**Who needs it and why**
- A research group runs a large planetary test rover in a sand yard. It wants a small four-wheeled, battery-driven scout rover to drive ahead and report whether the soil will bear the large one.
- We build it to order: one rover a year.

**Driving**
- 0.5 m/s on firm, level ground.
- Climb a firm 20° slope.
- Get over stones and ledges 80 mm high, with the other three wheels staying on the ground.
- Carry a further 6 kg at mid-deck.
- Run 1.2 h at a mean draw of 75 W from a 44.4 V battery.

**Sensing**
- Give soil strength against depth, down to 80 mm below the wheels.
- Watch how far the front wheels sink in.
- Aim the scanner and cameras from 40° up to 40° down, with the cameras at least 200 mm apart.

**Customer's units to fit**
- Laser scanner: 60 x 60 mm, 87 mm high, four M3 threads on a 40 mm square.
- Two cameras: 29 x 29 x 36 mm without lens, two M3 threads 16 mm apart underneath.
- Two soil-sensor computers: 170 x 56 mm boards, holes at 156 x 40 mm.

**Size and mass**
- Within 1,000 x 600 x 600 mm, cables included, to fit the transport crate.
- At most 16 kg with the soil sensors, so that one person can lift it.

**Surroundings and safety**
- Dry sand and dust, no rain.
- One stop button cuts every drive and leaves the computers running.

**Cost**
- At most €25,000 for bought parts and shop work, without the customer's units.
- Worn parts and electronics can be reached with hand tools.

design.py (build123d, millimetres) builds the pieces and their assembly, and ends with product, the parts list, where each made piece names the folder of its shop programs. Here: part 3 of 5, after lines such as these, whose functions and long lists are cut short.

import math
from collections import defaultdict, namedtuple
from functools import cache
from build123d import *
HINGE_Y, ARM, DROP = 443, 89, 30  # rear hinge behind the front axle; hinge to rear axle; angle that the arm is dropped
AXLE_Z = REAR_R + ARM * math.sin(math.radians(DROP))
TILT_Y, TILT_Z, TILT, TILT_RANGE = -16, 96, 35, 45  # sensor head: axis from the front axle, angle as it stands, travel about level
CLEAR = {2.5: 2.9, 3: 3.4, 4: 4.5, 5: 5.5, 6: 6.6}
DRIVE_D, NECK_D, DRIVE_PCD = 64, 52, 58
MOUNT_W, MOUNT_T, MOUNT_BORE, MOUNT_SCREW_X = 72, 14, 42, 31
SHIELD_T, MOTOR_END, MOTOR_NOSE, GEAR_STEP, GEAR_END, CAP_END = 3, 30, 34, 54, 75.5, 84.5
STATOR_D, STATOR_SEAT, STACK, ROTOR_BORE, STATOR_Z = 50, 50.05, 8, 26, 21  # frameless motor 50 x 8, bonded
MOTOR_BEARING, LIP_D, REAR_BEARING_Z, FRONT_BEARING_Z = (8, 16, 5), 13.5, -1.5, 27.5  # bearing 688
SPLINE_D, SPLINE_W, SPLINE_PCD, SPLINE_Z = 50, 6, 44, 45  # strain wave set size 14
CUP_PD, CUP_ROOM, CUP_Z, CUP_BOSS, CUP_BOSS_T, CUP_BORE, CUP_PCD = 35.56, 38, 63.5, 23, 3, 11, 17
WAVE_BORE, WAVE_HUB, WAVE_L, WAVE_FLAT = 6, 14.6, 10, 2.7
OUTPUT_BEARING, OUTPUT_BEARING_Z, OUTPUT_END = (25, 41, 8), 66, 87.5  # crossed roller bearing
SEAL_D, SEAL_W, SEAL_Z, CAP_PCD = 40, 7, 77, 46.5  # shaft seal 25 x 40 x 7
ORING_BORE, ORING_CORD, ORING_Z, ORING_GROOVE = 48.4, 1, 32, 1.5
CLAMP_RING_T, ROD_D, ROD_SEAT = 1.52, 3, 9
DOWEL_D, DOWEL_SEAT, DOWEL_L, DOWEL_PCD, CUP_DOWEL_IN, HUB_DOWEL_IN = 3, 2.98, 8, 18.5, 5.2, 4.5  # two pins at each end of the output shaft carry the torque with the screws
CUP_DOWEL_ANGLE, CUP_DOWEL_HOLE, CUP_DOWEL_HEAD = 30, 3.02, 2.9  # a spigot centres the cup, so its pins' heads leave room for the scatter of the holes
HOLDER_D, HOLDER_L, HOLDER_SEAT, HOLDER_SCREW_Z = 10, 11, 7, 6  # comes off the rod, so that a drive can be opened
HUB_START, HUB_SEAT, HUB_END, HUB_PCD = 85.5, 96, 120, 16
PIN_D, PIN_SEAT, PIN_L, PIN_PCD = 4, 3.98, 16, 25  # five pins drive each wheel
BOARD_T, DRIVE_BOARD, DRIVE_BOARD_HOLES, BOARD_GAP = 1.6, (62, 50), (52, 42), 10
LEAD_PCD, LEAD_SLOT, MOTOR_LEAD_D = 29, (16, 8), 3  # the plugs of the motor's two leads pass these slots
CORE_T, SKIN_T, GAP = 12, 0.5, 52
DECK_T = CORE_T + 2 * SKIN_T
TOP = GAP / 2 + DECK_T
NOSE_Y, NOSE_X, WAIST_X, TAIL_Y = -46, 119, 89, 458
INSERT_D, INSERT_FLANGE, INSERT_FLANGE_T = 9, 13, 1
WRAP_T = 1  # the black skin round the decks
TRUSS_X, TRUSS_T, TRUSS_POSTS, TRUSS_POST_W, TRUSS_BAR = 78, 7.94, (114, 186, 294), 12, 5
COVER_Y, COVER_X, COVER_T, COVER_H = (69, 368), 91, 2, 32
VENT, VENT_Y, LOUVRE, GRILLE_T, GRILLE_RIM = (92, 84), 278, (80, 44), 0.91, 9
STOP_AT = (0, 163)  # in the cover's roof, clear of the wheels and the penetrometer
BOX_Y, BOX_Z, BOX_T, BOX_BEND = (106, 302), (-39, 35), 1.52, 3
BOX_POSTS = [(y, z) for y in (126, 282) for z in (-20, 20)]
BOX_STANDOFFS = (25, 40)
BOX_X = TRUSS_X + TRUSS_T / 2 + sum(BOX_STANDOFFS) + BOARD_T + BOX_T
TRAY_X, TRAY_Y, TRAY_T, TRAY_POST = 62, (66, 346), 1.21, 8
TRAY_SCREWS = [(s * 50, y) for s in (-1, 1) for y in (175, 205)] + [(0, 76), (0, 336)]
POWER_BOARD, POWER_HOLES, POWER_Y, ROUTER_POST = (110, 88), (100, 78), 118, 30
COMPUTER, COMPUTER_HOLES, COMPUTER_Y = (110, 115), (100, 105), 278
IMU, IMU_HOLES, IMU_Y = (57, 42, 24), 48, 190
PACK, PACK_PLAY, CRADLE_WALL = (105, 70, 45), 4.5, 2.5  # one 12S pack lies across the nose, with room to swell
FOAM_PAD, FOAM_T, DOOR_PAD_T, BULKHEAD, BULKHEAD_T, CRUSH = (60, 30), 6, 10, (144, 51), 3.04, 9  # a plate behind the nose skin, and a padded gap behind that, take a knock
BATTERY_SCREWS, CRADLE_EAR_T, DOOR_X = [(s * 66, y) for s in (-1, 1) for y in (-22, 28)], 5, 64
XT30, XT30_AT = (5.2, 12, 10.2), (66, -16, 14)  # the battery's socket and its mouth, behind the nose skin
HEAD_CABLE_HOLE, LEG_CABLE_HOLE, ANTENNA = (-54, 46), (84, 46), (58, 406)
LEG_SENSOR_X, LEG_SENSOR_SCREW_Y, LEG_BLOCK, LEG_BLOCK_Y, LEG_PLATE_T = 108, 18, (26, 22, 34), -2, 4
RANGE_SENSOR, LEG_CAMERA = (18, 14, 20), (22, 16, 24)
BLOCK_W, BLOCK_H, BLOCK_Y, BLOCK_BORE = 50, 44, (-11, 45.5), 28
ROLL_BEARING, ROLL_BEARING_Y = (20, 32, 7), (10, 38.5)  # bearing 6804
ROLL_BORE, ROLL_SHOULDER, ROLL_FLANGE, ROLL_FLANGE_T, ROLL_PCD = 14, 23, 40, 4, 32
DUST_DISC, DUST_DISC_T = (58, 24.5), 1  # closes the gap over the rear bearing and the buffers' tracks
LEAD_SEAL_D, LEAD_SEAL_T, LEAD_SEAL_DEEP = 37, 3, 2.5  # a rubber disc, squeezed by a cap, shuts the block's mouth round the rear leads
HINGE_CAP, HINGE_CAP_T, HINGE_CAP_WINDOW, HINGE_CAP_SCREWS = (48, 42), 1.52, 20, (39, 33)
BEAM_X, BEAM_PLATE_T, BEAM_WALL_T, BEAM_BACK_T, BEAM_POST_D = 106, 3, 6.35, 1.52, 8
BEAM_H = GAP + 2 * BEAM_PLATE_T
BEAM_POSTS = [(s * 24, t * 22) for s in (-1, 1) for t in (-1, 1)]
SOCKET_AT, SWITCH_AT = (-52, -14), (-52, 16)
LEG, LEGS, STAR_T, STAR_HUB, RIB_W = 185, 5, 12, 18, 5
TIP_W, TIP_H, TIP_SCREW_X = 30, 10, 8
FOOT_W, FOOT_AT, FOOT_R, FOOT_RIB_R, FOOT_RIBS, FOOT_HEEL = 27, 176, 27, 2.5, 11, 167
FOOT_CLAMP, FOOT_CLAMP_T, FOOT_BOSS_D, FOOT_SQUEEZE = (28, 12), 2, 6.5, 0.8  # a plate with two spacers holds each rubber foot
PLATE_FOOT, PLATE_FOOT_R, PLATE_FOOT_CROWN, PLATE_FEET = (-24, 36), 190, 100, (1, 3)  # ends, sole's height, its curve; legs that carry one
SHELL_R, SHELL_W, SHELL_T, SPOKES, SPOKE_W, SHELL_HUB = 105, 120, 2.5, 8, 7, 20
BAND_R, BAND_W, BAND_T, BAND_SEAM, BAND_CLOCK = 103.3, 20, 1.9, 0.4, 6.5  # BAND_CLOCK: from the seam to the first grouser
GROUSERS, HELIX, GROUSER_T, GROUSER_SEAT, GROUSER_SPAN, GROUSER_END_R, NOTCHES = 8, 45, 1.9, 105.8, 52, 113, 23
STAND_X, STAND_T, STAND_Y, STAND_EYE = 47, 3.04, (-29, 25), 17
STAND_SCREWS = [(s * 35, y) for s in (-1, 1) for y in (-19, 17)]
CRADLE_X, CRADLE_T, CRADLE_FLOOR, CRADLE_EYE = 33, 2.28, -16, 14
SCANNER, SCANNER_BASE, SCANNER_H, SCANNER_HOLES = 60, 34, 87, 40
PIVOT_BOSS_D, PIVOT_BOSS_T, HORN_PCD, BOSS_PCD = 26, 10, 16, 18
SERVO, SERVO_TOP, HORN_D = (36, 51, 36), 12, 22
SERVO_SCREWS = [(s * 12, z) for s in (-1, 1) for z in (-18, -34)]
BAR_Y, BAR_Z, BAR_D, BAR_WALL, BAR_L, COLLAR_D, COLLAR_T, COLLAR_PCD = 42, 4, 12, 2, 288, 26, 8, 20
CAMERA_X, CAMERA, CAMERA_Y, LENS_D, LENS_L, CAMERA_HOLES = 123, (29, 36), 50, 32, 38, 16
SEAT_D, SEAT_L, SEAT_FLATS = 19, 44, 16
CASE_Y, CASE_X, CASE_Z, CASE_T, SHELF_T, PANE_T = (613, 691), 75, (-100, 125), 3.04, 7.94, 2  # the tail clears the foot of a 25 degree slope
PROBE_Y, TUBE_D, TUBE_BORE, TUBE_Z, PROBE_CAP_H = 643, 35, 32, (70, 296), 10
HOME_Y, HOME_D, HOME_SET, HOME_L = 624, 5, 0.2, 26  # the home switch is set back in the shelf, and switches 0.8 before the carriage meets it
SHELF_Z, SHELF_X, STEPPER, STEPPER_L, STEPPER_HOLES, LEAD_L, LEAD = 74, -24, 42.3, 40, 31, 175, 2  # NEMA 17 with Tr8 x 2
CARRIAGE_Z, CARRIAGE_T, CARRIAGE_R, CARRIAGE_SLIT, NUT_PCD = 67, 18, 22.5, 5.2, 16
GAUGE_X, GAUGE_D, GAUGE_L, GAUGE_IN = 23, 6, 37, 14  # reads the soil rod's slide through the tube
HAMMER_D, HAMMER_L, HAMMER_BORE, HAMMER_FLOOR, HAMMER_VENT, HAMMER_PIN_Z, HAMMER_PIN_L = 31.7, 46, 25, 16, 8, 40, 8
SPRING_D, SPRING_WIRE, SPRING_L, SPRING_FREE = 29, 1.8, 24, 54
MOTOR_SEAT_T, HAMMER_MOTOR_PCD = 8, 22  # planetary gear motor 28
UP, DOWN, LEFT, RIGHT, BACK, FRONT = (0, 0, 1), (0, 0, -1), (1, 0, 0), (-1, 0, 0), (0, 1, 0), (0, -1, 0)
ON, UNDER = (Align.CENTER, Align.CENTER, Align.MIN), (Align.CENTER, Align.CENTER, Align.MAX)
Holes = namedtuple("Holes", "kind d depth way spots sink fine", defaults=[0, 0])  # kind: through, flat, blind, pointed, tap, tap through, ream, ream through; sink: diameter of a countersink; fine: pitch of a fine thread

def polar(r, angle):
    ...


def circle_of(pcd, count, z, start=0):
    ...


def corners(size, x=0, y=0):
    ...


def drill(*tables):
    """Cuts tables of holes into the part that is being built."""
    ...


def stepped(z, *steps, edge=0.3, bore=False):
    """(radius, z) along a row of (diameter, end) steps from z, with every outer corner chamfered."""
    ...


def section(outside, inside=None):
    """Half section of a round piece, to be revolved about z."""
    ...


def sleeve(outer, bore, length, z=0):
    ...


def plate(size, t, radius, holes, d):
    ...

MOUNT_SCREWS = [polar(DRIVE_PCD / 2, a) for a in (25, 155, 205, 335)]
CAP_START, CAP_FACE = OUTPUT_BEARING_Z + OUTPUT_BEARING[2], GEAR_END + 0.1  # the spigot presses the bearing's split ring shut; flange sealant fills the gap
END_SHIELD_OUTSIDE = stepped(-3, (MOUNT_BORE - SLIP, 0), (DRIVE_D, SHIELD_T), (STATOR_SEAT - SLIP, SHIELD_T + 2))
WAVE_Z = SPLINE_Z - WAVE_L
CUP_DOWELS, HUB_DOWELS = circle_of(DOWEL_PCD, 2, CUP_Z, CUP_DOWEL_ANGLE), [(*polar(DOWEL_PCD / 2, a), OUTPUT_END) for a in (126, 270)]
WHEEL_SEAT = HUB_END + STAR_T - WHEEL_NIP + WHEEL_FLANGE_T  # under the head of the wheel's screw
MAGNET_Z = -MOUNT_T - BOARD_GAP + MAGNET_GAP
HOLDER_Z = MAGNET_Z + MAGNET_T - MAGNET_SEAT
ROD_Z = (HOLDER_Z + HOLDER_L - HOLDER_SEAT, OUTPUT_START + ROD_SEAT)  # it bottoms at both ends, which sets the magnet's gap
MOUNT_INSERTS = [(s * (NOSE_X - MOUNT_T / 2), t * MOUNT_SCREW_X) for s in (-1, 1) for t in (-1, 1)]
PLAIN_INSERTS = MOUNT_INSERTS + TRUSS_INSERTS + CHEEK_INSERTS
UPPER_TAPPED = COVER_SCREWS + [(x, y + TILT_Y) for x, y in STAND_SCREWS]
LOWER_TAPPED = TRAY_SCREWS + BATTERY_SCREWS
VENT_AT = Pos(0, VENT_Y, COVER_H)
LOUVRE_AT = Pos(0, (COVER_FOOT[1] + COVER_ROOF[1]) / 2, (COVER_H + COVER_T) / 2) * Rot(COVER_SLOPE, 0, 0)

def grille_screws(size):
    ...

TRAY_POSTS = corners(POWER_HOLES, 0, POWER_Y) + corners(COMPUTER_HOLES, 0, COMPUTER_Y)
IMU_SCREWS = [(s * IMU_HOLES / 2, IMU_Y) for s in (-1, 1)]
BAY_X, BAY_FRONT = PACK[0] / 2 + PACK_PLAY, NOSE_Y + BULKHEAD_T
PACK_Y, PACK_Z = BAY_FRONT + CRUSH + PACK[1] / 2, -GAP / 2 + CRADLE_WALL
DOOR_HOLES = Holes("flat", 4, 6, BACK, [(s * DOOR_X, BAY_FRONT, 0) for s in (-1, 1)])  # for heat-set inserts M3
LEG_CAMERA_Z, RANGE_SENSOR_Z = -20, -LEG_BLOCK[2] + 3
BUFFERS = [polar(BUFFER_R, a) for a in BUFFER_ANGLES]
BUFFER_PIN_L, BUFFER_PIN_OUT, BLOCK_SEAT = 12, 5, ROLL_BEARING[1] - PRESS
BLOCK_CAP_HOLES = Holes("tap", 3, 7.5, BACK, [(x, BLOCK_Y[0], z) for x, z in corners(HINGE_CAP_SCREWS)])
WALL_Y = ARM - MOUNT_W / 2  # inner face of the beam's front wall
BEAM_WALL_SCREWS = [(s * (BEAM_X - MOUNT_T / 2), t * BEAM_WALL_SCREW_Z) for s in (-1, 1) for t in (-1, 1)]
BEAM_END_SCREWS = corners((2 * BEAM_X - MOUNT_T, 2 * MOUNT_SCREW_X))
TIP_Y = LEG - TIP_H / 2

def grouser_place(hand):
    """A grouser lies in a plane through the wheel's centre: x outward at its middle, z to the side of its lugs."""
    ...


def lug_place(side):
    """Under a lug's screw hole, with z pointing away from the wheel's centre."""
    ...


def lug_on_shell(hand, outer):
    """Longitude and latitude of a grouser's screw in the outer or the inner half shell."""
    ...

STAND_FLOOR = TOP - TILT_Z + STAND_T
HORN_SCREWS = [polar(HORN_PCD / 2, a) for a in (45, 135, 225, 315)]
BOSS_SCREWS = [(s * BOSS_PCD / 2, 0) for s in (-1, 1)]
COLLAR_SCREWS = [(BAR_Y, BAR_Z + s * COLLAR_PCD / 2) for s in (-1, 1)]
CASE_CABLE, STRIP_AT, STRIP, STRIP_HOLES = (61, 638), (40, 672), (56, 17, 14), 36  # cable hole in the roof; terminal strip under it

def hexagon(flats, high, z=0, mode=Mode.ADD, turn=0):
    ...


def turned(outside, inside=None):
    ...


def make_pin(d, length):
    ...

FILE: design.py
def make_circlip(groove, t, width, lug, gap):  # DIN 471
    r = groove / 2
    with BuildPart() as ring:
        with BuildSketch():
            with Locations((0, 0.2 * width)):
                Circle(r + 0.8 * width)
            Rectangle(gap + 2 * lug, r + lug, align=(Align.CENTER, Align.MAX))
            Circle(r + lug, mode=Mode.INTERSECT)
            Circle(r, mode=Mode.SUBTRACT)
            Rectangle(gap, groove, align=(Align.CENTER, Align.MAX), mode=Mode.SUBTRACT)
            with PolarLocations(r + lug / 2, 2, -90 - math.degrees((gap + lug) / (groove + lug)), 4 * math.degrees((gap + lug) / (groove + lug))):
                Circle(lug / 4.5, mode=Mode.SUBTRACT)
        extrude(amount=t)
    return ring.part


def make_o_ring():
    with BuildPart() as ring:
        Torus((ORING_BORE + ORING_CORD) / 2, ORING_CORD / 2)
    return ring.part


def make_shaft_seal():
    """Its air side lies on z = 0."""
    r, rim, w = OUTPUT_BEARING[0] / 2, SEAL_D / 2, SEAL_W
    with BuildPart() as seal:
        with BuildSketch(Plane.XZ):
            Polygon((rim - 0.5, 0), (rim, 0.7), (rim, w - 0.7), (rim - 0.5, w), (rim - 2, w), (rim - 2, 2), (r + 2.1, 2), (r + 2.5, w - 0.8), (r + 1.6, w - 0.4), (r, w - 2), (r + 1.5, 2), (r + 1.5, 0), align=None)
        revolve(axis=Axis.Z)
    return seal.part


def make_roller_bearing_ring(outer):
    """The crossed rollers are drawn as a ridge on the inner ring"""
    (bore, outside, w), pitch, h = OUTPUT_BEARING, 16.35, 2.1
    track = lambda r: [(r, 0), (r, w / 2 - h), (r + h, w / 2), (r, w / 2 + h), (r, w)]
    return turned(stepped(0, (outside, w), edge=0.4), track(pitch + 0.25)) if outer else turned(track(pitch - 0.25), stepped(0, (bore, w), edge=0.4, bore=True))


# ================================================================ bought units of a wheel drive (in the drive's frame)
STATOR_BORE, AIR_GAP, SLOTS, POLES, COIL, COIL_H = 35, 0.6, 18, 20, (46.8, 37.6), 4
LEAD_R, LEAD_Z = 20, STATOR_Z - STACK - COIL_H - 1.2


def make_stator():
    with BuildPart() as stator:
        add(sleeve(STATOR_D, STATOR_BORE, STACK, STATOR_Z - STACK))
        with Locations((0, 0, STATOR_Z)), PolarLocations(STATOR_BORE / 2, SLOTS):
            Box(2.4, 1.2, STACK, align=UNDER, mode=Mode.SUBTRACT)
    return stator.part


def make_windings():
    with BuildPart() as windings:
        for z, top in ((STATOR_Z, STATOR_Z + COIL_H), (STATOR_Z - STACK - COIL_H, STATOR_Z - STACK - COIL_H)):
            add(sleeve(*COIL, COIL_H, z))
            with Locations((0, 0, top)), PolarLocations(sum(COIL) / 4, SLOTS):
                Box(7, 0.8, 1.5 * COIL_H, mode=Mode.SUBTRACT)
    return windings.part


def make_hall_board():
    with BuildPart() as board:
        add(sleeve(COIL[0] - 0.6, STATOR_BORE + 0.8, 1.2, LEAD_Z))
        with Locations((0, 0, LEAD_Z)), PolarLocations(STATOR_BORE / 2 + 0.65, 3, -12, 36):
            Box(1, 2.8, COIL_H + 1, align=ON)
    return board.part


def make_rotor():
    with BuildPart() as rotor:
        add(sleeve(STATOR_BORE - 2 * AIR_GAP, ROTOR_BORE, STACK + 4, STATOR_Z - STACK - 2))
        with Locations((0, 0, STATOR_Z + 2)), PolarLocations(STATOR_BORE / 2 - AIR_GAP, POLES):
            Box(4.2, 0.5, STACK + 4, align=UNDER, mode=Mode.SUBTRACT)
    return rotor.part


def make_circular_spline():  # the fine teeth are drawn as smooth faces
    with BuildPart() as ring:
        revolve(section(stepped(SPLINE_Z - SPLINE_W, (SPLINE_D, SPLINE_Z), edge=0.5), [(0.501 * CUP_PD, SPLINE_Z - SPLINE_W), (0.501 * CUP_PD, SPLINE_Z)]), Axis.Z)
        drill(Holes("through", 3.5, SPLINE_W, DOWN, circle_of(SPLINE_PCD, 6, SPLINE_Z, 30)))
    return ring.part


def make_flexspline():
    r, t, mouth, boss = 0.4965 * CUP_PD, 0.43, SPLINE_Z - SPLINE_W, CUP_BOSS / 2
    with BuildPart() as cup:
        revolve(section([(r, mouth), (r, SPLINE_Z), (r - t / 2, SPLINE_Z + t), (r - t / 2, CUP_Z - 4 * t), (r - 4 * t, CUP_Z - t / 2), (boss, CUP_Z - t / 2), (boss, CUP_Z)],
                        [(r - 1.5 * t, mouth), (r - 1.5 * t, CUP_Z - 4.5 * t), (r - 4.5 * t, CUP_Z - 1.5 * t), (boss, CUP_Z - 1.5 * t), (boss, CUP_Z - CUP_BOSS_T), (CUP_BORE / 2, CUP_Z - CUP_BOSS_T), (CUP_BORE / 2, CUP_Z)]), Axis.Z)
        drill(Holes("through", CLEAR[4], CUP_BOSS_T, DOWN, circle_of(CUP_PCD, 6, CUP_Z)), Holes("through", CUP_DOWEL_HOLE, CUP_BOSS_T, DOWN, CUP_DOWELS))
    return cup.part


WAVE_SCREW_Z = WAVE_Z + 2
WAVE_HOLES = [Holes("tap through", 3, (WAVE_HUB - WAVE_BORE) / 2 + 0.5, (-x, -y, 0), [(x * WAVE_HUB / 2, y * WAVE_HUB / 2, WAVE_SCREW_Z)]) for x, y in ((1, 0), (0, 1))]


def make_wave_generator():
    rim, balls, face = 0.475 * CUP_PD, 0.41 * CUP_PD, SPLINE_Z - SPLINE_W + 0.3
    with BuildPart() as plug:
        revolve(section([(WAVE_HUB / 2, WAVE_Z), (WAVE_HUB / 2, face), (balls - 1, face), (balls - 1, face + 2.7), (balls + 1, face + 2.7), (balls + 1, face), (rim, face), (rim, SPLINE_Z)],
                        [(WAVE_BORE / 2, WAVE_Z), (WAVE_BORE / 2, SPLINE_Z)]), Axis.Z)
        drill(*WAVE_HOLES)
    return plug.part


# ================================================================ bought units of the body
ROUTER_T, COOLER, COOLER_H, FAN_H, CARD = 10, 95, 44, 10, (170, 56)

def card(size, holes, *blocks):
    """A bought board with its larger parts: (x, y, length, width, height)."""
    with BuildPart() as board:
        add(plate(size, BOARD_T, 3, corners(holes), 3.2))
        for x, y, *block in blocks:
            with Locations((x, y, BOARD_T)):
                Box(*block, align=ON)
    return board.part


def make_router():
    return card(POWER_BOARD, POWER_HOLES, (0, -8, 60, 40, 5), (0, 35, 64, 18, ROUTER_T))


def make_payload_card():
    return card(CARD, (BOX_POSTS[-1][0] - BOX_POSTS[0][0], BOX_POSTS[1][1] - BOX_POSTS[0][1]), (-28, 0, 70, 48, 14), (36, 0, 40, 44, 22))


def make_computer():
    with BuildPart() as computer:
        add(card(COMPUTER, COMPUTER_HOLES, (0, 0, COOLER, COOLER, 18)))
        with Locations((0, 0, BOARD_T + 18)), GridLocations(5, 0, 15, 1):
            Box(1.2, 70, COOLER_H - 18, align=ON)
        with Locations((0, 0, BOARD_T + COOLER_H)):
            Box(60, 60, FAN_H, align=ON)
            Cylinder(28, FAN_H, align=ON, mode=Mode.SUBTRACT)
            Cylinder(12, FAN_H, align=ON)
            with PolarLocations(20, 7):
                Box(17, 1.2, FAN_H - 2, align=ON)
    return computer.part


def make_imu():
    with BuildPart() as imu:
        add(plate(IMU[:2], 3, 3, [(s * IMU_HOLES / 2, 0) for s in (-1, 1)], 3.2))
        Box(IMU_HOLES - 8, IMU[1], IMU[2], align=ON)
        fillet(imu.edges().group_by(Axis.Z)[-1], 2)
    return imu.part


def make_battery():
    with BuildPart() as pack:
        Box(*PACK, align=ON)
        fillet(pack.edges().filter_by(Axis.X), 3)
        with BuildSketch(Plane.YZ.offset(-PACK[0] / 2 + 3)):  # its pull strap
            with Locations((-PACK[1] / 2, PACK[2] / 2)):
                RectangleRounded(14, PACK[2] - 8, 6)
                RectangleRounded(12.8, PACK[2] - 9.2, 5.4, mode=Mode.SUBTRACT)
        extrude(amount=15)
    return pack.part


def make_xt30(plug):
    """The two halves meet at y = 0, and the plug comes from the front."""
    wide, long, high = XT30
    with BuildPart() as half:
        with Locations((0, -4 if plug else long / 2, 0)):
            Box(wide, 8 if plug else long, high)
        with Locations((0, 2.5, 0)):
            Box(wide - 1.4 + 0.1 * (not plug), 5, high - 1.4 + 0.1 * (not plug), mode=Mode.ADD if plug else Mode.SUBTRACT)
    return half.part


def make_antenna_socket():
    with BuildPart() as jack:
        revolve(section([(INSERT_D / 2, 0), (INSERT_D / 2, DECK_T), (3.15, DECK_T), (3.15, DECK_T + 10)]), Axis.Z)
        hexagon(10, 2.5, DECK_T)
        with Locations((0, 0, DECK_T + 10)):
            Hole(2.3, 3)
    return jack.part


RANGE_SENSOR_HOLE = Holes("tap through", 3, 7, BACK, [(0, LEG_BLOCK_Y - RANGE_SENSOR[1] / 2, RANGE_SENSOR_Z + 3)])
LEG_CAMERA_HOLE = Holes("tap through", 3, 9, BACK, [(0, LEG_BLOCK_Y + LEG_BLOCK[1] / 2, LEG_CAMERA_Z + 6)])


def make_range_sensor():
    with BuildPart() as sensor:
        with Locations((0, LEG_BLOCK_Y, RANGE_SENSOR_Z)):
            Box(*RANGE_SENSOR)
        with Locations(*[(s * 4.5, LEG_BLOCK_Y, RANGE_SENSOR_Z - RANGE_SENSOR[2] / 2) for s in (-1, 1)]):
            Cylinder(3.5, 2, align=UNDER)
        drill(RANGE_SENSOR_HOLE)
    return sensor.part


def make_leg_camera():
    with BuildPart() as camera:
        with Locations((0, LEG_BLOCK_Y + (LEG_BLOCK[1] + LEG_CAMERA[1]) / 2, LEG_CAMERA_Z)):
            Box(*LEG_CAMERA)
            Cylinder(6, LEG_CAMERA[2] / 2 + 6, align=UNDER)
        drill(LEG_CAMERA_HOLE)
    return camera.part


STOP_HEAD, STOP_RISE, STOP_DEEP = 30, 27, 28


def make_stop_body():
    return turned([(8, -9.5), (8, 0), (10, 0), (10, 4), (9, 5)])


def make_stop_head():
    with BuildPart() as head:
        revolve(section([(6.5, 5), (6.5, STOP_RISE - 14), (STOP_HEAD / 2, STOP_RISE - 14), (STOP_HEAD / 2, STOP_RISE)]), Axis.Z)
        fillet(head.edges().sort_by(Axis.Z)[-1], 7)
    return head.part


def make_stop_contacts():
    with BuildPart() as contacts:
        with Locations((0, 0, -9.5)):
            Box(20, 20, 6, align=UNDER)
            Box(17.3, 17.8, STOP_DEEP - 9.5, align=UNDER)
        with Locations(*[(x, y, -STOP_DEEP) for x, y in corners((8.8, 13.3))]):
            Box(2.8, 0.5, 6, align=UNDER)
    return contacts.part


def make_charge_socket():
    with BuildPart() as jack:
        revolve(section([(6, -6.5), (6, -2), (7.5, -2), (7.5, 0), (6, 0), (6, 9.1), (5.6, 9.5)]), Axis.Z)
        with Locations((0, 0, 9.5)):
            Hole(4.8, 8.5)
        with Locations((-2.7, 0, -1), (2.7, 0, -1)):
            Cylinder(0.5, 18)
    return jack.part


def make_toggle_switch():
    with BuildPart() as switch:
        revolve(section([(3, -3), (3, 5), (1.35, 5), (1.6, 13.5), (0.8, 14.8)]), Axis.Z)
        with Locations((0, 0, -3)):
            Box(13, 8, 10, align=UNDER)
        with Locations((0, 0, -13)), GridLocations(4.5, 0, 3, 1):
            Box(1, 0.8, 5.1, align=UNDER)
    return switch.part


# ================================================================ bought units of the sensor head
HORN_L = STAND_X + STAND_T - CRADLE_X - CRADLE_T - PIVOT_BOSS_T
HORN_HOLES = Holes("tap through", 3, 4.5, DOWN, [(x, y, HORN_L) for x, y in HORN_SCREWS])
SCANNER_CAP_D, SCANNER_CAP_Z, SCANNER_BROW = 54, (SCANNER_H - 17, SCANNER_H - 6), (10, 13)
SCANNER_EARS, SCANNER_EAR_R = corners((SCANNER_CAP_D - 17,) * 2, 0, 3), 7.5  # the head is round, with an ear at each screw
SCANNER_TAPS = Holes("tap through", 3, 6, UP, [(x, y, 0) for x, y in corners((SCANNER_HOLES,) * 2)])
C_MOUNT, C_PITCH = 25.4, 0.794  # C-mount, 1-32 UN
CAMERA_PORT, CAMERA_PORT_X, CAMERA_SOCKET_D, CAMERA_SOCKET_X = (8, 14), -6, 10, 6.5  # on its back: the data port, and a round socket for a trigger
CAMERA_TAPS = Holes("tap through", 3, 5, UP, [(s * CAMERA_HOLES / 2, BAR_Y - CAMERA_Y, -CAMERA[0] / 2) for s in (-1, 1)])


def make_servo_case():
    """Its horn points along +z from the face that lies on the stand."""
    with BuildPart() as case:
        with BuildSketch():
            with Locations((0, SERVO_TOP - SERVO[1] / 2)):
                RectangleRounded(*SERVO[:2], 4)
            with Locations(*SERVO_SCREWS):
                Circle(1.6, mode=Mode.SUBTRACT)
        extrude(amount=-SERVO[2])
        with Locations((0, 0, -SERVO[2])):
            Cylinder(6, 2, align=UNDER)
    return case.part


def make_servo_horn():
    with BuildPart() as horn:
        revolve(section([(4, 0), (4, 0.2), (HORN_D / 2, 0.2), (HORN_D / 2, HORN_L)]), Axis.Z)
        drill(HORN_HOLES)
    return horn.part


def make_scanner_body():
    half, (back, down) = SCANNER / 2, SCANNER_BROW
    with BuildPart() as scanner:
        with BuildSketch():
            RectangleRounded(SCANNER, SCANNER, 3)
        extrude(amount=SCANNER_BASE + 6)
        chamfer(scanner.edges().group_by(Axis.Z)[-1], 1.5)
        with BuildSketch(Plane.YZ.offset(-half)):  # the front slopes back to the window
            Polygon((-half, SCANNER_BASE + 6 - down), (back - half, SCANNER_BASE + 6), (-half, SCANNER_BASE + 6), align=None)
        extrude(amount=SCANNER, mode=Mode.SUBTRACT)
        with Locations((0, 3, SCANNER_BASE + 6)):
            Cone(half - 7.5, half - 9, SCANNER_CAP_Z[0] - SCANNER_BASE - 6, align=ON)
        with Locations((0, half - 11, SCANNER_BASE + 6)):  # the blind quarter at the back
            Box(30, 16, SCANNER_CAP_Z[0] - SCANNER_BASE - 6, align=ON)
        drill(SCANNER_TAPS)
    return scanner.part


def scanner_head(z, inset=0):
    with BuildSketch(Plane.XY.offset(z)) as head:
        with Locations((0, 3)):
            Circle(SCANNER_CAP_D / 2 - inset)
        with Locations(*SCANNER_EARS):
            Circle(SCANNER_EAR_R - inset)
        fillet(head.vertices(Select.LAST).filter_by(lambda v: abs(math.hypot(v.X, v.Y - 3) + inset - SCANNER_CAP_D / 2) < 0.01), 6 + inset)
    return head.sketch


def make_scanner_ring():
    with BuildPart() as ring:
        extrude(scanner_head(SCANNER_CAP_Z[0]), amount=SCANNER_CAP_Z[1] - SCANNER_CAP_Z[0])
        fillet(ring.edges().group_by(Axis.Z)[0], 2.5)
    return ring.part


def make_scanner_cap():
    with BuildPart() as cap:
        extrude(scanner_head(SCANNER_CAP_Z[1], 1), amount=SCANNER_H - SCANNER_CAP_Z[1])
        chamfer(cap.edges().group_by(Axis.Z)[-1], 1.5)
        with Locations(*[(x, y, SCANNER_H - 2.5) for x, y in SCANNER_EARS]):  # the heads of its four screws lie in wells
            Cylinder(3, 2.5, align=ON, mode=Mode.SUBTRACT)
            Cylinder(2.2, 1.8, align=ON)
    return cap.part


def make_camera_body():
    with BuildPart() as camera:
        Box(CAMERA[0], CAMERA[1], CAMERA[0])
        chamfer(camera.edges().filter_by(Axis.Y), 1.5)
        with BuildSketch(Plane.XZ.offset(-CAMERA[1] / 2)):
            with Locations((CAMERA_PORT_X, 0)):
                RectangleRounded(*CAMERA_PORT, 2)
                RectangleRounded(CAMERA_PORT[0] - 2, CAMERA_PORT[1] - 2, 1, mode=Mode.SUBTRACT)
            with Locations((CAMERA_SOCKET_X, 0)):
                Circle(CAMERA_SOCKET_D / 2)
                Circle(CAMERA_SOCKET_D / 2 - 1.5, mode=Mode.SUBTRACT)
        extrude(amount=-2)
        drill(CAMERA_TAPS, Holes("flat", C_MOUNT, 5, BACK, [(0, -CAMERA[1] / 2, 0)]))
    return camera.part


def make_camera_lens():
    r = LENS_D / 2
    with BuildPart() as lens:
        revolve(section([(C_MOUNT / 2, -3.8), (C_MOUNT / 2, 0), (r - 2, 0), (r - 2, 5), (r - 1, 5), (r - 1, 14), (r - 2, 14), (r - 2, 16), (r - 1, 16), (r - 1, 24), (r, 26), (r, LENS_L), (r - 1.5, LENS_L),
                         (r - 4, LENS_L - 3), (6, LENS_L - 1)]), Axis.Z)
        with BuildSketch(Plane.XZ.offset(2 - r)):  # the lock screws of the iris and the focus
            with Locations((0, 9.5), (0, 20)):
                Circle(2)
        extrude(amount=-4)
    return lens.part


# ================================================================ bought units of the penetrometer (a shaft points along +z)
STEPPER_CAPS, NUT_D, NUT_T, NUT_BARREL, NUT_L = (8, 9), 22, 3.5, 10.2, 15
STEPPER_TAPS = Holes("tap through", 3, 4.5, DOWN, [(x, y, 0) for x, y in corners((STEPPER_HOLES,) * 2)])
GEARBOX_D, GEARBOX_L, GEAR_MOTOR_L, GEAR_SHAFT_FLAT = 28, 33, 38, 2.5
GEARBOX_TAPS = Holes("tap through", 3, 5, DOWN, circle_of(HAMMER_MOTOR_PCD, 4, 0, 45))
STRIP_SCREWS = [(s * STRIP_HOLES / 2, 0) for s in (-1, 1)]


def stepper_slice(top, length):
    with BuildPart() as block:
        with Locations((0, 0, top)):
            Box(STEPPER, STEPPER, length, align=UNDER)
        chamfer(block.edges().filter_by(Axis.Z), 4.5)
    return block.part


def make_stepper_caps():
    with BuildPart() as caps:
        add([stepper_slice(0, STEPPER_CAPS[0]), stepper_slice(STEPPER_CAPS[1] - STEPPER_L, STEPPER_CAPS[1])])
        Cylinder(11, 2, align=ON)
        drill(STEPPER_TAPS, Holes("flat", 8.2, STEPPER_CAPS[0] + 1, DOWN, [(0, 0, 2)]))
    return caps.part


def make_stepper_stator():
    return stepper_slice(-STEPPER_CAPS[0], STEPPER_L - sum(STEPPER_CAPS))


def make_lead_screw():
    return turned(stepped(1.2 - STEPPER_CAPS[0], (8, LEAD_L), edge=0.8))


def make_lead_nut():
    """Its flange lies on z = 0."""
    with BuildPart() as nut:
        add([sleeve(NUT_BARREL, 8.1, NUT_L, NUT_T + 1.5 - NUT_L), plate((NUT_D, NUT_D), NUT_T, NUT_D / 2 - 0.01, [polar(NUT_PCD / 2, 90 * k) for k in range(4)], 3.5)])
        Hole(4.05)
    return nut.part


def make_home_switch():
    with BuildPart() as switch:
        Cylinder(HOME_D / 2, HOME_L, align=ON)
        hexagon(8, 2.5, SHELF_T - HOME_SET)
    return switch.part


def make_rod_sensor():
    with BuildPart() as sensor:
        revolve(section(stepped(0, (GAUGE_D, GAUGE_L), edge=0.5)), Axis.Z)
        hexagon(8, 2.5, GAUGE_IN, turn=30)
    return sensor.part


def make_hammer_pin():
    with BuildPart() as pin:
        add(make_pin(PIN_D, HAMMER_PIN_L))
        Cylinder(1, 3, align=ON, mode=Mode.SUBTRACT)  # the thread that it is drawn by
    return pin.part


def make_terminal_strip():
    with BuildPart() as strip:
        add(plate(STRIP[:2], 4, 1, STRIP_SCREWS, 3.2))
        with GridLocations(STRIP_HOLES / 3, 0, 5, 1):
            Box(6, STRIP[1], STRIP[2], align=ON)
    return strip.part


def make_gearbox():
    with BuildPart() as box:
        revolve(section(stepped(-GEARBOX_L, (GEARBOX_D, 0), (16, 2), edge=0.4)), Axis.Z)
        drill(GEARBOX_TAPS, Holes("flat", 6.2, 7, DOWN, [(0, 0, 2)]))
    return box.part


def make_gear_motor():
    end = -GEARBOX_L - GEAR_MOTOR_L
    with BuildPart() as motor:
        revolve(section(stepped(end - 2, (9, end), (GEARBOX_D - 0.3, -GEARBOX_L), edge=0.6)), Axis.Z)
        with Locations((-9, 0, end), (9, 0, end)):
            Box(0.5, 2.5, 6, align=UNDER)
    return motor.part


def make_gear_shaft():
    with BuildPart() as shaft:
        revolve(section(stepped(-5, (6, 16), edge=0.4)), Axis.Z)
        with Locations((GEAR_SHAFT_FLAT + 3, 0, 16)):
            Box(6, 6, 12, align=UNDER, mode=Mode.SUBTRACT)
    return shaft.part


def make_hammer_spring():
    return sleeve(SPRING_D, SPRING_D - 2 * SPRING_WIRE, SPRING_L)


# ================================================================ assembly
PLACES, BODIES, JOINS = defaultdict(list), defaultdict(list, body=[]), []
HERE, FLIP = Location(), Rot(180, 0, 0)
BODY = Pos(0, 0, AXLE_Z)
ARM_FRAME = BODY * Pos(0, HINGE_Y, 0) * Rot(-DROP, 0, 0)
HEAD_FRAME = BODY * Pos(0, TILT_Y, TILT_Z) * Rot(-TILT, 0, 0)
PROBE = BODY * Pos(0, PROBE_Y, 0)
SIDES = {"left": 1, "right": -1}


def at(origin, x_dir, z_dir):
    return Plane(origin, x_dir=x_dir, z_dir=z_dir).location


def flank(s, x, y=0, z=0):
    """A frame on the left (1) or right (-1) side: z points outward, y up."""
    return at((s * x, y, z), (0, s, 0), (s, 0, 0))


def point(frame, spot=(0, 0, 0)):
    return [round(v, 3) for v in (frame * Pos(spot)).position]


def heading(frame, way):
    return [round(v, 5) for v in ((frame * Pos(way)).position - frame.position).normalized()]


def lifted(spots, z):
    return [(spot[0], spot[1], z) for spot in spots]


class Group:
    """Pieces that go together in one frame, in the order in which they are added. A way is the side that a piece comes from."""

    def __init__(self, name, frame, body, reach):
        self.name, self.frame, self.body, self.reach, self.steps = name, frame, body, reach, []

    def place(self, piece, place, body=None):
        PLACES[piece].append(self.frame * place)
        BODIES[body or self.body].append(f"{piece}-{len(PLACES[piece])}")
        return BODIES[body or self.body][-1]

    def step(self, names, way, travel=None):
        self.steps.append({"put": names, "from": heading(self.frame, way), "travel": travel or self.reach})
        return names

    def put(self, piece, place=HERE, way=UP, body=None, travel=None, **joins):
        """One copy; glue=, press=, snap= or clamp= name the copies that it is joined to."""
        name, = self.step([self.place(piece, place, body)], way, travel)
        JOINS.extend([name, other, how] for how, others in joins.items() for other in others)
        return name

    def row(self, piece, places, way=UP, body=None, travel=None, **joins):
        names = self.step([self.place(piece, place, body) for place in places], way, travel)
        JOINS.extend([name, other, how] for name in names for how, others in joins.items() for other in others)
        return names

    def unit(self, parts, place=HERE, way=UP, travel=None):
        """The pieces of one bought unit, each with the body that carries it."""
        return self.step([self.place(piece, place, body) for piece, body in parts.items()], way, travel)

    def screws(self, piece, spots, way, body=None, travel=None):
        return self.row(piece, [Plane(spot, z_dir=way).location for spot in spots], way, body, travel)

    def take(self, group, way, travel=None):
        self.steps.append({"group": group.name, "steps": group.steps})
        self.step(["@" + group.name], way, travel)

    def sub(self, name, place=HERE, body=None, reach=None):
        return Group(f"{self.name} {name}", self.frame * place, body or self.body, reach or self.reach)


def ball_bearing(group, name, place, way, housing, shaft):
    return group.unit({f"{name} outer ring": housing, f"{name} inner ring": shaft}, place, way)


JOINTS, COUPLES, DRIVES, FEET = [], [], [], {}
GEAR_RATIO, DRIVE_RATED, DRIVE_PEAK, DRIVE_SPEED = 100, 7.8, 28, 300


def joint(name, kind, on, moves, frame, axis, **more):
    JOINTS.append({"name": name, "type": kind, "on": on, "moves": moves, "at": point(frame), "axis": heading(frame, axis), **more})


def wheel_drive(name, frame, carrier, s, clock):
    """One drive module from its board to its hub; clock is the angle at which its output stands."""
    wheel, rotor, out = f"{name} wheel", f"{name} rotor", Rot(0, 0, clock)
    drive = Group(f"{name} drive", frame, carrier, 150)
    housing = drive.put("Motor housing")
    outer, inner = ball_bearing(drive, "Motor bearing", Pos(0, 0, FRONT_BEARING_Z), DOWN, carrier, rotor)
    stator = drive.unit({"Stator": carrier, "Windings": carrier, "Hall board": carrier}, way=DOWN)[0]
    spindle = drive.sub("spindle", body=rotor)
    shaft = spindle.put("Motor shaft")
    magnets = spindle.put("Rotor", way=DOWN, glue=[shaft])
    rear_outer, rear_inner = ball_bearing(spindle, "Motor bearing", Pos(0, 0, REAR_BEARING_Z), DOWN, carrier, rotor)
    JOINS.extend([[stator, housing, "glue"], [outer, housing, "press"], [inner, shaft, "press"], [rear_inner, shaft, "press"]])
    drive.take(spindle, DOWN)
    shield = drive.put("End shield", way=DOWN)
    drive.row("Lead bush", [Pos(spot) * FLIP for spot in circle_of(LEAD_PCD, 2, END_SHIELD_OUTSIDE[0][1])], DOWN, press=[shield])
    drive.put("Drive mount", way=DOWN)
    drive.screws("Cap screw with thread lock M3x25", lifted(MOUNT_SCREWS, -MOUNT_T), DOWN)
    wave = drive.put("Wave generator", body=rotor)
    for x, y in ((1, 0), (0, 1)):
        drive.screws("Set screw with thread lock M3x4", [(x * (WAVE_FLAT + 4), y * (WAVE_FLAT + 4), WAVE_SCREW_Z)], (x, y, 0), rotor)
    drive.put("O-ring", Pos(0, 0, ORING_Z))

    gear = drive.sub("gear")
    gear.put("Gear housing")
    output = gear.sub("output", out, wheel)
    output_shaft = output.put("Output shaft")
    output.row("Locating pin", [Pos(x, y, z + CUP_DOWEL_IN - DOWEL_L) for x, y, z in CUP_DOWELS], DOWN, press=[output_shaft])
    output.row("Pin 3x8", [Pos(x, y, z - HUB_DOWEL_IN) for x, y, z in HUB_DOWELS], press=[output_shaft])
    output.put("Encoder rod", Pos(0, 0, ROD_Z[0]), DOWN, glue=[output_shaft])  # bonded in the open, and dry when it passes the motor's shaft
    JOINS.append([ball_bearing(output, "Roller bearing", Pos(0, 0, OUTPUT_BEARING_Z), UP, carrier, wheel)[1], output_shaft, "press"])
    output.put("Output circlip", Pos(0, 0, CAP_START), snap=[output_shaft])
    gear.take(output, UP)
    lid = gear.sub("lid")
    cap = lid.put("Bearing cap")
    lid.put("Shaft seal", Pos(0, 0, SEAL_Z + SEAL_W) * FLIP, press=[cap])
    gear.take(lid, UP)
    gear.screws("Cap screw with thread lock M2.5x16", circle_of(CAP_PCD, 6, CAP_END), UP)
    cup = gear.put("Flexspline", out, DOWN, wheel)
    ring_z = CUP_Z - CUP_BOSS_T - CLAMP_RING_T
    gear.put("Clamp ring", out * Pos(0, 0, ring_z), DOWN, wheel)
    gear.screws("Cap screw with thread lock M4x12", circle_of(CUP_PCD, 6, ring_z, clock), DOWN, wheel)
    gear.put("Circular spline", way=DOWN)
    gear.screws("Cap screw with thread lock M3x12", circle_of(SPLINE_PCD, 6, SPLINE_Z - SPLINE_W, 30), DOWN)
    drive.take(gear, UP)
    drive.screws("Cap screw with thread lock M3x30", circle_of(DRIVE_PCD, 6, GEAR_STEP), UP)
    hub = drive.put("Wheel hub", out, body=wheel)
    drive.screws("Cap screw with thread lock M4x16", circle_of(HUB_PCD, LEGS, HUB_SEAT, 90 + clock), UP, wheel)
    drive.row("Pin 4x16", [Pos(spot) for spot in circle_of(PIN_PCD, LEGS, HUB_END - PIN_L / 2, 270 + clock)], body=wheel, press=[hub])
    sender = drive.sub("sender", body=wheel, reach=30)
    sender.put("Encoder magnet", Pos(0, 0, MAGNET_Z), DOWN, glue=[sender.put("Magnet holder", Pos(0, 0, HOLDER_Z))])
    drive.take(sender, DOWN)
    drive.screws("Set screw with thread lock M3x3", [(ROD_D / 2 + 3, 0, HOLDER_Z + HOLDER_SCREW_Z)], LEFT, wheel)
    drive.row("Spacer M3x10", [Pos(x, y, -MOUNT_T - BOARD_GAP) for x, y in corners(DRIVE_BOARD_HOLES)], DOWN)
    drive.put("Drive board", DRIVE_BOARD_AT, DOWN)
    drive.screws("Cap screw with thread lock M3x18", lifted(corners(DRIVE_BOARD_HOLES), -MOUNT_T - BOARD_GAP - BOARD_T), DOWN)

    joint(name, "hinge", carrier, wheel, frame * Pos(0, 0, OUTPUT_BEARING_Z), (0, 0, s))
    joint(rotor, "hinge", carrier, rotor, frame * Pos(0, 0, STATOR_Z), (0, 0, s))
    COUPLES.append({"follows": rotor, "drive": name, "ratio": -GEAR_RATIO, "between": [wave, cup], "unit": True})
    DRIVES.append({"joint": name, "by": [stator, magnets], "rated": DRIVE_RATED, "peak": DRIVE_PEAK, "speed": DRIVE_SPEED, "brake": False})
    return drive


DRIVE_BOARD_AT = Pos(0, 0, -MOUNT_T - BOARD_GAP) * Rot(0, 180, 0)  # its parts face away from the motor
WASHER_T = 1.6


def fit_wheel(rover, wheel, frame):
    way = heading(BODY.inverse() * frame, UP)
    rover.take(wheel, way)
    for piece, z in (("Wheel sleeve", 0), ("Button screw with nylon patch M6x25", WHEEL_SEAT)):
        rover.put(piece, BODY.inverse() * frame * Pos(0, 0, z), way, wheel.body)


def front_wheel(name, frame, s):
    """The feet of both wheels go on from the right, so that their long heels trail."""
    wheel = Group(f"{name} wheel", frame * Pos(0, 0, HUB_END + STAR_T / 2), f"{name} wheel", 60)
    wheel.put("Leg star", Pos(0, 0, -STAR_T / 2))
    FEET[name] = []
    for k in range(LEGS):
        leg = Rot(0, 90 - 90 * s, 0) * Rot(0, 0, k * 360 / LEGS) * Pos(0, 0, -FOOT_W / 2)
        FEET[name].append(wheel.put("Foot plate" if k in PLATE_FEET else "Rubber foot", leg, (0, 0, -s)))
        z = 0
        if k not in PLATE_FEET:
            z = FOOT_SQUEEZE - FOOT_CLAMP_T
            wheel.put("Foot clamp", leg * Pos(0, TIP_Y, z), (0, 0, -s))
        wheel.screws("Tapping screw 2.9x19", [point(leg, (t * TIP_SCREW_X, TIP_Y, z)) for t in (-1, 1)], (0, 0, -s))
    return wheel


def rear_clock(hand, outer=True):
    """Angle of a half shell on a wheel that stands on the middle of a grouser."""
    return -90 + DROP * hand + lug_on_shell(hand, outer)[0] - 180 / GROUSERS


def rear_wheel(name, frame, hand):
    """The helices of the two wheels are mirrored."""
    wheel = Group(f"{name} wheel", frame * Pos(0, 0, HUB_END + STAR_T - SHELL_W / 2), f"{name} wheel", 130)
    outer = wheel.put("Outer shell", Rot(0, 0, rear_clock(hand)))
    first = -90 + DROP * hand
    band = wheel.put("Shell band", Rot(0, 0, first - BAND_CLOCK), DOWN, glue=[outer])
    wheel.put("Inner shell", Rot(0, 0, rear_clock(hand, False)) * FLIP, DOWN, glue=[band])
    FEET[name] = []
    for k in range(GROUSERS):
        place = Rot(0, 0, first + k * 360 / GROUSERS) * grouser_place(hand)
        FEET[name].append(wheel.put("Grouser", place, heading(place, LEFT)))
        for side in (-1, 1):
            screw = place * lug_place(side) * Pos(0, 0, GROUSER_T)
            wheel.put("Tapping screw 2.9x9.5", screw, heading(screw, UP), travel=40)
    return wheel


def deck(upper):
    level = "Upper" if upper else "Lower"
    panel = Group(f"{level.lower()} deck", BODY * Pos(0, 0, GAP / 2 if upper else -TOP), "body", 40)
    skin = panel.put(f"{level} deck skin")
    core = panel.put(f"{level} deck core", Pos(0, 0, SKIN_T), glue=[skin])
    blocks = panel.row(f"{level} deck block", [Pos(0, 0, DECK_T / 2) * Rot(0, turn, 0) for turn in (180, 0)], glue=[skin])
    top = panel.put(f"{level} deck skin", Pos(0, 0, SKIN_T + CORE_T), glue=[core, *blocks])
    panel.core, panel.top = core, top
    # A plain insert's flange lies outside, so that its screw holds the deck against the frame; a tapped one's lies under the deck, against its screw's pull.
    for piece, spots in (("Plain insert", PLAIN_INSERTS), ("Tapped insert", UPPER_TAPPED if upper else LOWER_TAPPED)):
        place, way, face = (Pos(0, 0, DECK_T), UP, top) if upper and piece == "Plain insert" else (FLIP, DOWN, skin)
        for name, spot in zip(panel.row(piece, [Pos(spot) * place for spot in spots], way, glue=[face]), spots):
            JOINS.append([name, blocks[spot[0] > 0] if spot in MOUNT_INSERTS else core, "glue"])
    if upper:
        panel.row("Antenna socket", [Pos(s * ANTENNA[0], ANTENNA[1]) for s in (-1, 1)], glue=[core])
        panel.put("Wide cable sleeve", Pos(*HEAD_CABLE_HOLE, DECK_T), glue=[core])
        panel.put("Battery pad", Pos(0, PACK_Y, -FOAM_T) * Rot(0, 0, 90), DOWN, glue=[skin])
    else:
        panel.row("Slim cable sleeve", [Pos(s * LEG_CABLE_HOLE[0], LEG_CABLE_HOLE[1]) * FLIP for s in (-1, 1)], DOWN, glue=[core])
    return panel


BOARD_Z = -GAP / 2 + TRAY_POST


def electronics(rover):
    tray = rover.sub("tray", reach=80)
    sheet = tray.put("Equipment tray", Pos(0, 0, -GAP / 2))
    tray.row("Clinch standoff M3x8", [Pos(x, y, -GAP / 2) for x, y in TRAY_POSTS + IMU_SCREWS], DOWN, press=[sheet])
    rover.take(tray, UP)
    rover.screws("Button screw with nylon patch M4x10", lifted(TRAY_SCREWS, -GAP / 2 + TRAY_T), UP)
    rover.put("Power board", Pos(0, POWER_Y, BOARD_Z))
    rover.screws("Standoff M3x30", lifted(TRAY_POSTS[:4], BOARD_Z + BOARD_T), UP)
    rover.put("Router", Pos(0, POWER_Y, BOARD_Z + BOARD_T + ROUTER_POST))
    rover.put("Computer", Pos(0, COMPUTER_Y, BOARD_Z))
    rover.screws("Button screw with nylon patch M3x6", lifted(TRAY_POSTS[:4], BOARD_Z + 2 * BOARD_T + ROUTER_POST) + lifted(TRAY_POSTS[4:], BOARD_Z + BOARD_T), UP)
    rover.put("Inertial unit", Pos(0, IMU_Y, BOARD_Z))
    rover.screws("Button screw with nylon patch M3x8", lifted(IMU_SCREWS, BOARD_Z + 3), UP)
    bay = rover.sub("bay", reach=40)
    cradle = bay.put("Battery cradle")
    bay.row("Heat-set insert M3x4", [Plane(spot, z_dir=FRONT).location for spot in DOOR_HOLES.spots], FRONT, press=[cradle])
    for s in SIDES.values():
        bay.put("Battery pad", flank(s, BAY_X - FOAM_T, PACK_Y + 4, PACK_Z + PACK[2] / 2), (-s, 0, 0), glue=[cradle])
    bay.put("Battery socket", Pos(XT30_AT), BACK, glue=[cradle])
    rover.take(bay, UP)
    rover.screws("Button screw with nylon patch M4x14", lifted(BATTERY_SCREWS, -GAP / 2 + CRADLE_EAR_T), UP)


def battery(rover):
    """The nose skin is the battery's door; the pack's plug lies just behind it."""
    rover.put("Battery pack", Pos(0, PACK_Y, PACK_Z), FRONT)
    rover.put("Battery plug", Pos(XT30_AT), FRONT)
    door = rover.sub("door", reach=60)
    bulkhead = door.put("Nose bulkhead", at((0, BAY_FRONT, 0), LEFT, FRONT), BACK, glue=[door.put("Nose skin")])
    door.put("Door pad", at((0, BAY_FRONT, PACK_Z + PACK[2] / 2), LEFT, BACK), BACK, glue=[bulkhead])
    rover.take(door, FRONT)
    rover.screws("Button screw with nylon patch M3x8", [(s * DOOR_X, NOSE_Y - WRAP_T, 0) for s in (-1, 1)], FRONT)

def rear_axle():
    beam = Group("rear axle", ARM_FRAME, "beam", 150)
    wall = beam.put("Beam front wall", at((0, WALL_Y, 0), LEFT, FRONT))
    beam.put("Roll shaft", at((0, 0, 0), LEFT, BACK), BACK)
    beam.screws("Cap screw with thread lock M3x10", [(x, WALL_Y + ROLL_FLANGE_T, z) for x, z, _ in circle_of(ROLL_PCD, 6, 0, 30)], BACK)
    for side, s in SIDES.items():
        beam.take(wheel_drive(f"rear {side}", ARM_FRAME * flank(s, BEAM_X, ARM), "beam", s, rear_clock(s)), BACK)
    beam.screws("Button screw with nylon patch M4x14", [(x, WALL_Y - BEAM_WALL_T, z) for x, z in BEAM_WALL_SCREWS], FRONT)
    beam.put("Beam back wall", at((0, ARM + MOUNT_W / 2 + BEAM_BACK_T, 0), LEFT, FRONT), BACK)
    beam.screws("Button screw with nylon patch M4x10", [(x, ARM + MOUNT_W / 2 + BEAM_BACK_T, z) for x, z in BEAM_WALL_SCREWS], BACK)
    beam.put("Beam floor", Pos(0, ARM, -BEAM_H / 2), DOWN)
    beam.row("Beam post", [Pos(x, ARM + y, -GAP / 2) for x, y in BEAM_POSTS])
    screws = [(x, ARM + y) for x, y in BEAM_END_SCREWS + BEAM_POSTS]
    beam.screws("Button screw with nylon patch M4x10", lifted(screws, -BEAM_H / 2), DOWN)
    top = beam.sub("top", Pos(0, ARM, BEAM_H / 2), reach=60)
    top.put("Beam top", Pos(0, 0, -BEAM_PLATE_T))
    top.put("Charge socket", Pos(*SOCKET_AT, -BEAM_PLATE_T), DOWN)
    top.put("Charge socket nut", Pos(SOCKET_AT))
    top.put("Main switch", Pos(SWITCH_AT), DOWN)
    top.put("Main switch nut", Pos(SWITCH_AT))
    beam.take(top, UP)
    beam.screws("Button screw with nylon patch M4x10", lifted(screws, BEAM_H / 2), UP)

    knuckle = beam.sub("knuckle", body="hinge block", reach=70)
    block = knuckle.put("Hinge block")
    rings = [ball_bearing(knuckle, "Roll bearing", at((0, y, 0), LEFT, BACK), way, "hinge block", "beam") for y, way in zip(ROLL_BEARING_Y, (FRONT, BACK))]
    pins = knuckle.row("Pin 4x12", [at((x, BLOCK_Y[1] + BUFFER_PIN_OUT, z), LEFT, FRONT) for x, z in BUFFERS], BACK, press=[block])
    knuckle.put("Dust disc", at((0, BLOCK_Y[1], 0), LEFT, BACK), BACK)
    for pin, (x, z) in zip(pins, BUFFERS):
        knuckle.put("Roll buffer", at((x, BLOCK_Y[1] + DUST_DISC_T, z), LEFT, BACK), BACK, press=[pin])
    beam.take(knuckle, FRONT)
    beam.put("Roll circlip", at((0, ROLL_BEARING_Y[0], 0), LEFT, FRONT), FRONT, snap=["Roll shaft-1"])
    beam.put("Lead seal", at((0, BLOCK_Y[0] + LEAD_SEAL_DEEP, 0), LEFT, FRONT), FRONT, "hinge block")
    beam.put("Hinge cap", at((0, BLOCK_Y[0], 0), LEFT, FRONT), FRONT, "hinge block")
    beam.screws("Button screw with nylon patch M3x8", [(x, y - HINGE_CAP_T, z) for x, y, z in BLOCK_CAP_HOLES.spots], FRONT, "hinge block")
    JOINS.extend([outer, block, "press"] for outer, _ in rings)
    return beam


def side_box(rover, s):
    way, face = (s, 0, 0), TRUSS_X + TRUSS_T / 2
    spots = lambda x: [(s * x, y, z) for y, z in BOX_POSTS]
    rover.screws("Standoff M3x25", spots(face), way)
    rover.put("Payload card", flank(s, face + BOX_STANDOFFS[0], sum(BOX_Y) / 2), way)
    rover.screws("Standoff M3x40", spots(face + BOX_STANDOFFS[0] + BOARD_T), way)
    rover.put("Side box", flank(s, BOX_X, sum(BOX_Y) / 2, sum(BOX_Z) / 2) * Rot(0, 180, 0), way)
    rover.screws("Button screw with nylon patch M3x6", spots(BOX_X), way)


def leg_sensor(rover, s):
    sensor = rover.sub(f"leg sensor {s}", Pos(s * LEG_SENSOR_X, 0, -TOP))
    front = LEG_BLOCK_Y - LEG_BLOCK[1] / 2
    sensor.put("Leg sensor housing", way=DOWN)
    sensor.screws("Button screw with nylon patch M4x14", [(0, t * LEG_SENSOR_SCREW_Y, -LEG_PLATE_T) for t in (-1, 1)], DOWN)
    sensor.put("Range sensor", way=DOWN)
    sensor.screws("Button screw with nylon patch M3x10", [(0, front, RANGE_SENSOR_Z + 3)], FRONT)
    sensor.put("Leg camera", way=DOWN)
    sensor.screws("Button screw with nylon patch M3x30", [(0, front, LEG_CAMERA_Z + 6)], FRONT)
    rover.steps += sensor.steps


def cover():
    lid = Group("cover", BODY * Pos(0, 0, TOP), "body", 40)
    lid.put("Cover")
    lid.unit({"Stop button body": None, "Stop button head": None}, Pos(*STOP_AT, COVER_H))
    lid.put("Stop button nut", Pos(*STOP_AT, COVER_H - COVER_T) * FLIP, DOWN)
    lid.put("Stop button contacts", Pos(*STOP_AT, COVER_H), DOWN)
    for piece, place, size in (("Vent grille", VENT_AT, VENT), ("Louvre grille", LOUVRE_AT, LOUVRE)):
        lid.put(piece, place, heading(place, UP))
        lid.screws("Tapping screw 2.9x9.5", [point(place, (x, y, GRILLE_T)) for x, y in grille_screws(size)], heading(place, UP))
    return lid


def sensor_head():
    head, wall = Group("sensor head", HEAD_FRAME, "head", 120), CRADLE_X + CRADLE_T
    cradle = head.put("Sensor cradle")
    for s in SIDES.values():
        head.row("Clinch nut M3", [flank(-s, -CRADLE_X, y, z) for y, z in COLLAR_SCREWS], (-s, 0, 0), travel=20, press=[cradle])
    head.put("Pivot boss", flank(1, wall), LEFT)
    head.screws("Button screw with nylon patch M3x12", [(CRADLE_X, y, z) for y, z in BOSS_SCREWS], RIGHT, travel=20)
    head.put("Pivot boss", flank(-1, wall), RIGHT)
    servo = flank(1, -STAND_X - STAND_T)
    case, horn = head.step([head.place("Servo case", Rot(TILT, 0, 0) * servo, "body"), head.place("Servo horn", servo)], RIGHT)
    head.screws("Button screw with nylon patch M3x16", [(-CRADLE_X, y, z) for y, z in HORN_SCREWS], LEFT, travel=20)
    bar = head.put("Camera bar", flank(1, 0, BAR_Y, BAR_Z), LEFT, travel=BAR_L)
    for s in SIDES.values():
        head.put("Bar collar", at((s * wall, BAR_Y, BAR_Z), BACK, (s, 0, 0)), (s, 0, 0), travel=BAR_L / 2)
        head.screws("Button screw with nylon patch M3x12", [(s * (wall + COLLAR_T), y, z) for y, z in COLLAR_SCREWS], (s, 0, 0))
        head.screws("Set screw with thread lock M4x6", [(s * (wall + COLLAR_T / 2), BAR_Y + BAR_D / 2 + 6, BAR_Z)], BACK)
        head.put("Camera seat", flank(s, CAMERA_X, BAR_Y, BAR_Z), (s, 0, 0), glue=[bar])
        camera = Pos(s * CAMERA_X, CAMERA_Y, BAR_Z + SEAT_FLATS / 2 + CAMERA[0] / 2)
        head.step([head.place("Camera body", camera), head.place("Camera lens", camera * at((0, -CAMERA[1] / 2, 0), LEFT, FRONT))], UP)
        head.screws("Button screw with nylon patch M3x20", [(s * CAMERA_X + t * CAMERA_HOLES / 2, BAR_Y, BAR_Z - SEAT_FLATS / 2) for t in (-1, 1)], DOWN)
    head.unit({"Scanner body": None, "Scanner ring": None, "Scanner cap": None}, Pos(0, 0, CRADLE_FLOOR))
    head.screws("Button screw with nylon patch M3x6", lifted(SCANNER_TAPS.spots, CRADLE_FLOOR - CRADLE_T), DOWN)
    joint("tilt", "hinge", "body", "head", HEAD_FRAME, LEFT, range=[TILT - TILT_RANGE, TILT + TILT_RANGE])
    DRIVES.append({"joint": "tilt", "by": [case, horn], "rated": 1, "peak": 2.5, "speed": 276, "brake": False})
    return head


def fit_head(rover):
    stand = rover.sub("stand", Pos(0, TILT_Y, TILT_Z))
    sheet = stand.put("Sensor stand")
    stand.put("Tilt bush", flank(-1, -STAND_X), RIGHT, travel=20, press=[sheet])
    stand.screws("Button screw with nylon patch M4x14", lifted(STAND_SCREWS, STAND_FLOOR), UP)
    stand.take(sensor_head(), UP)
    stand.screws("Cap screw with thread lock M3x40", [(-STAND_X - STAND_T - SERVO[2], y, z) for y, z in SERVO_SCREWS], RIGHT)
    stand.put("Tilt pivot screw", flank(1, CRADLE_X + CRADLE_T + PIVOT_BOSS_T), LEFT, "head")
    rover.steps += stand.steps


CAM_ANGLE = 70  # the hammer's pin rests on the cam's top land


def radial_screws(group, piece, r, z, count):
    for x, y, _ in circle_of(2, count, 0):
        group.screws(piece, [(r * x, r * y, z)], (x, y, 0))
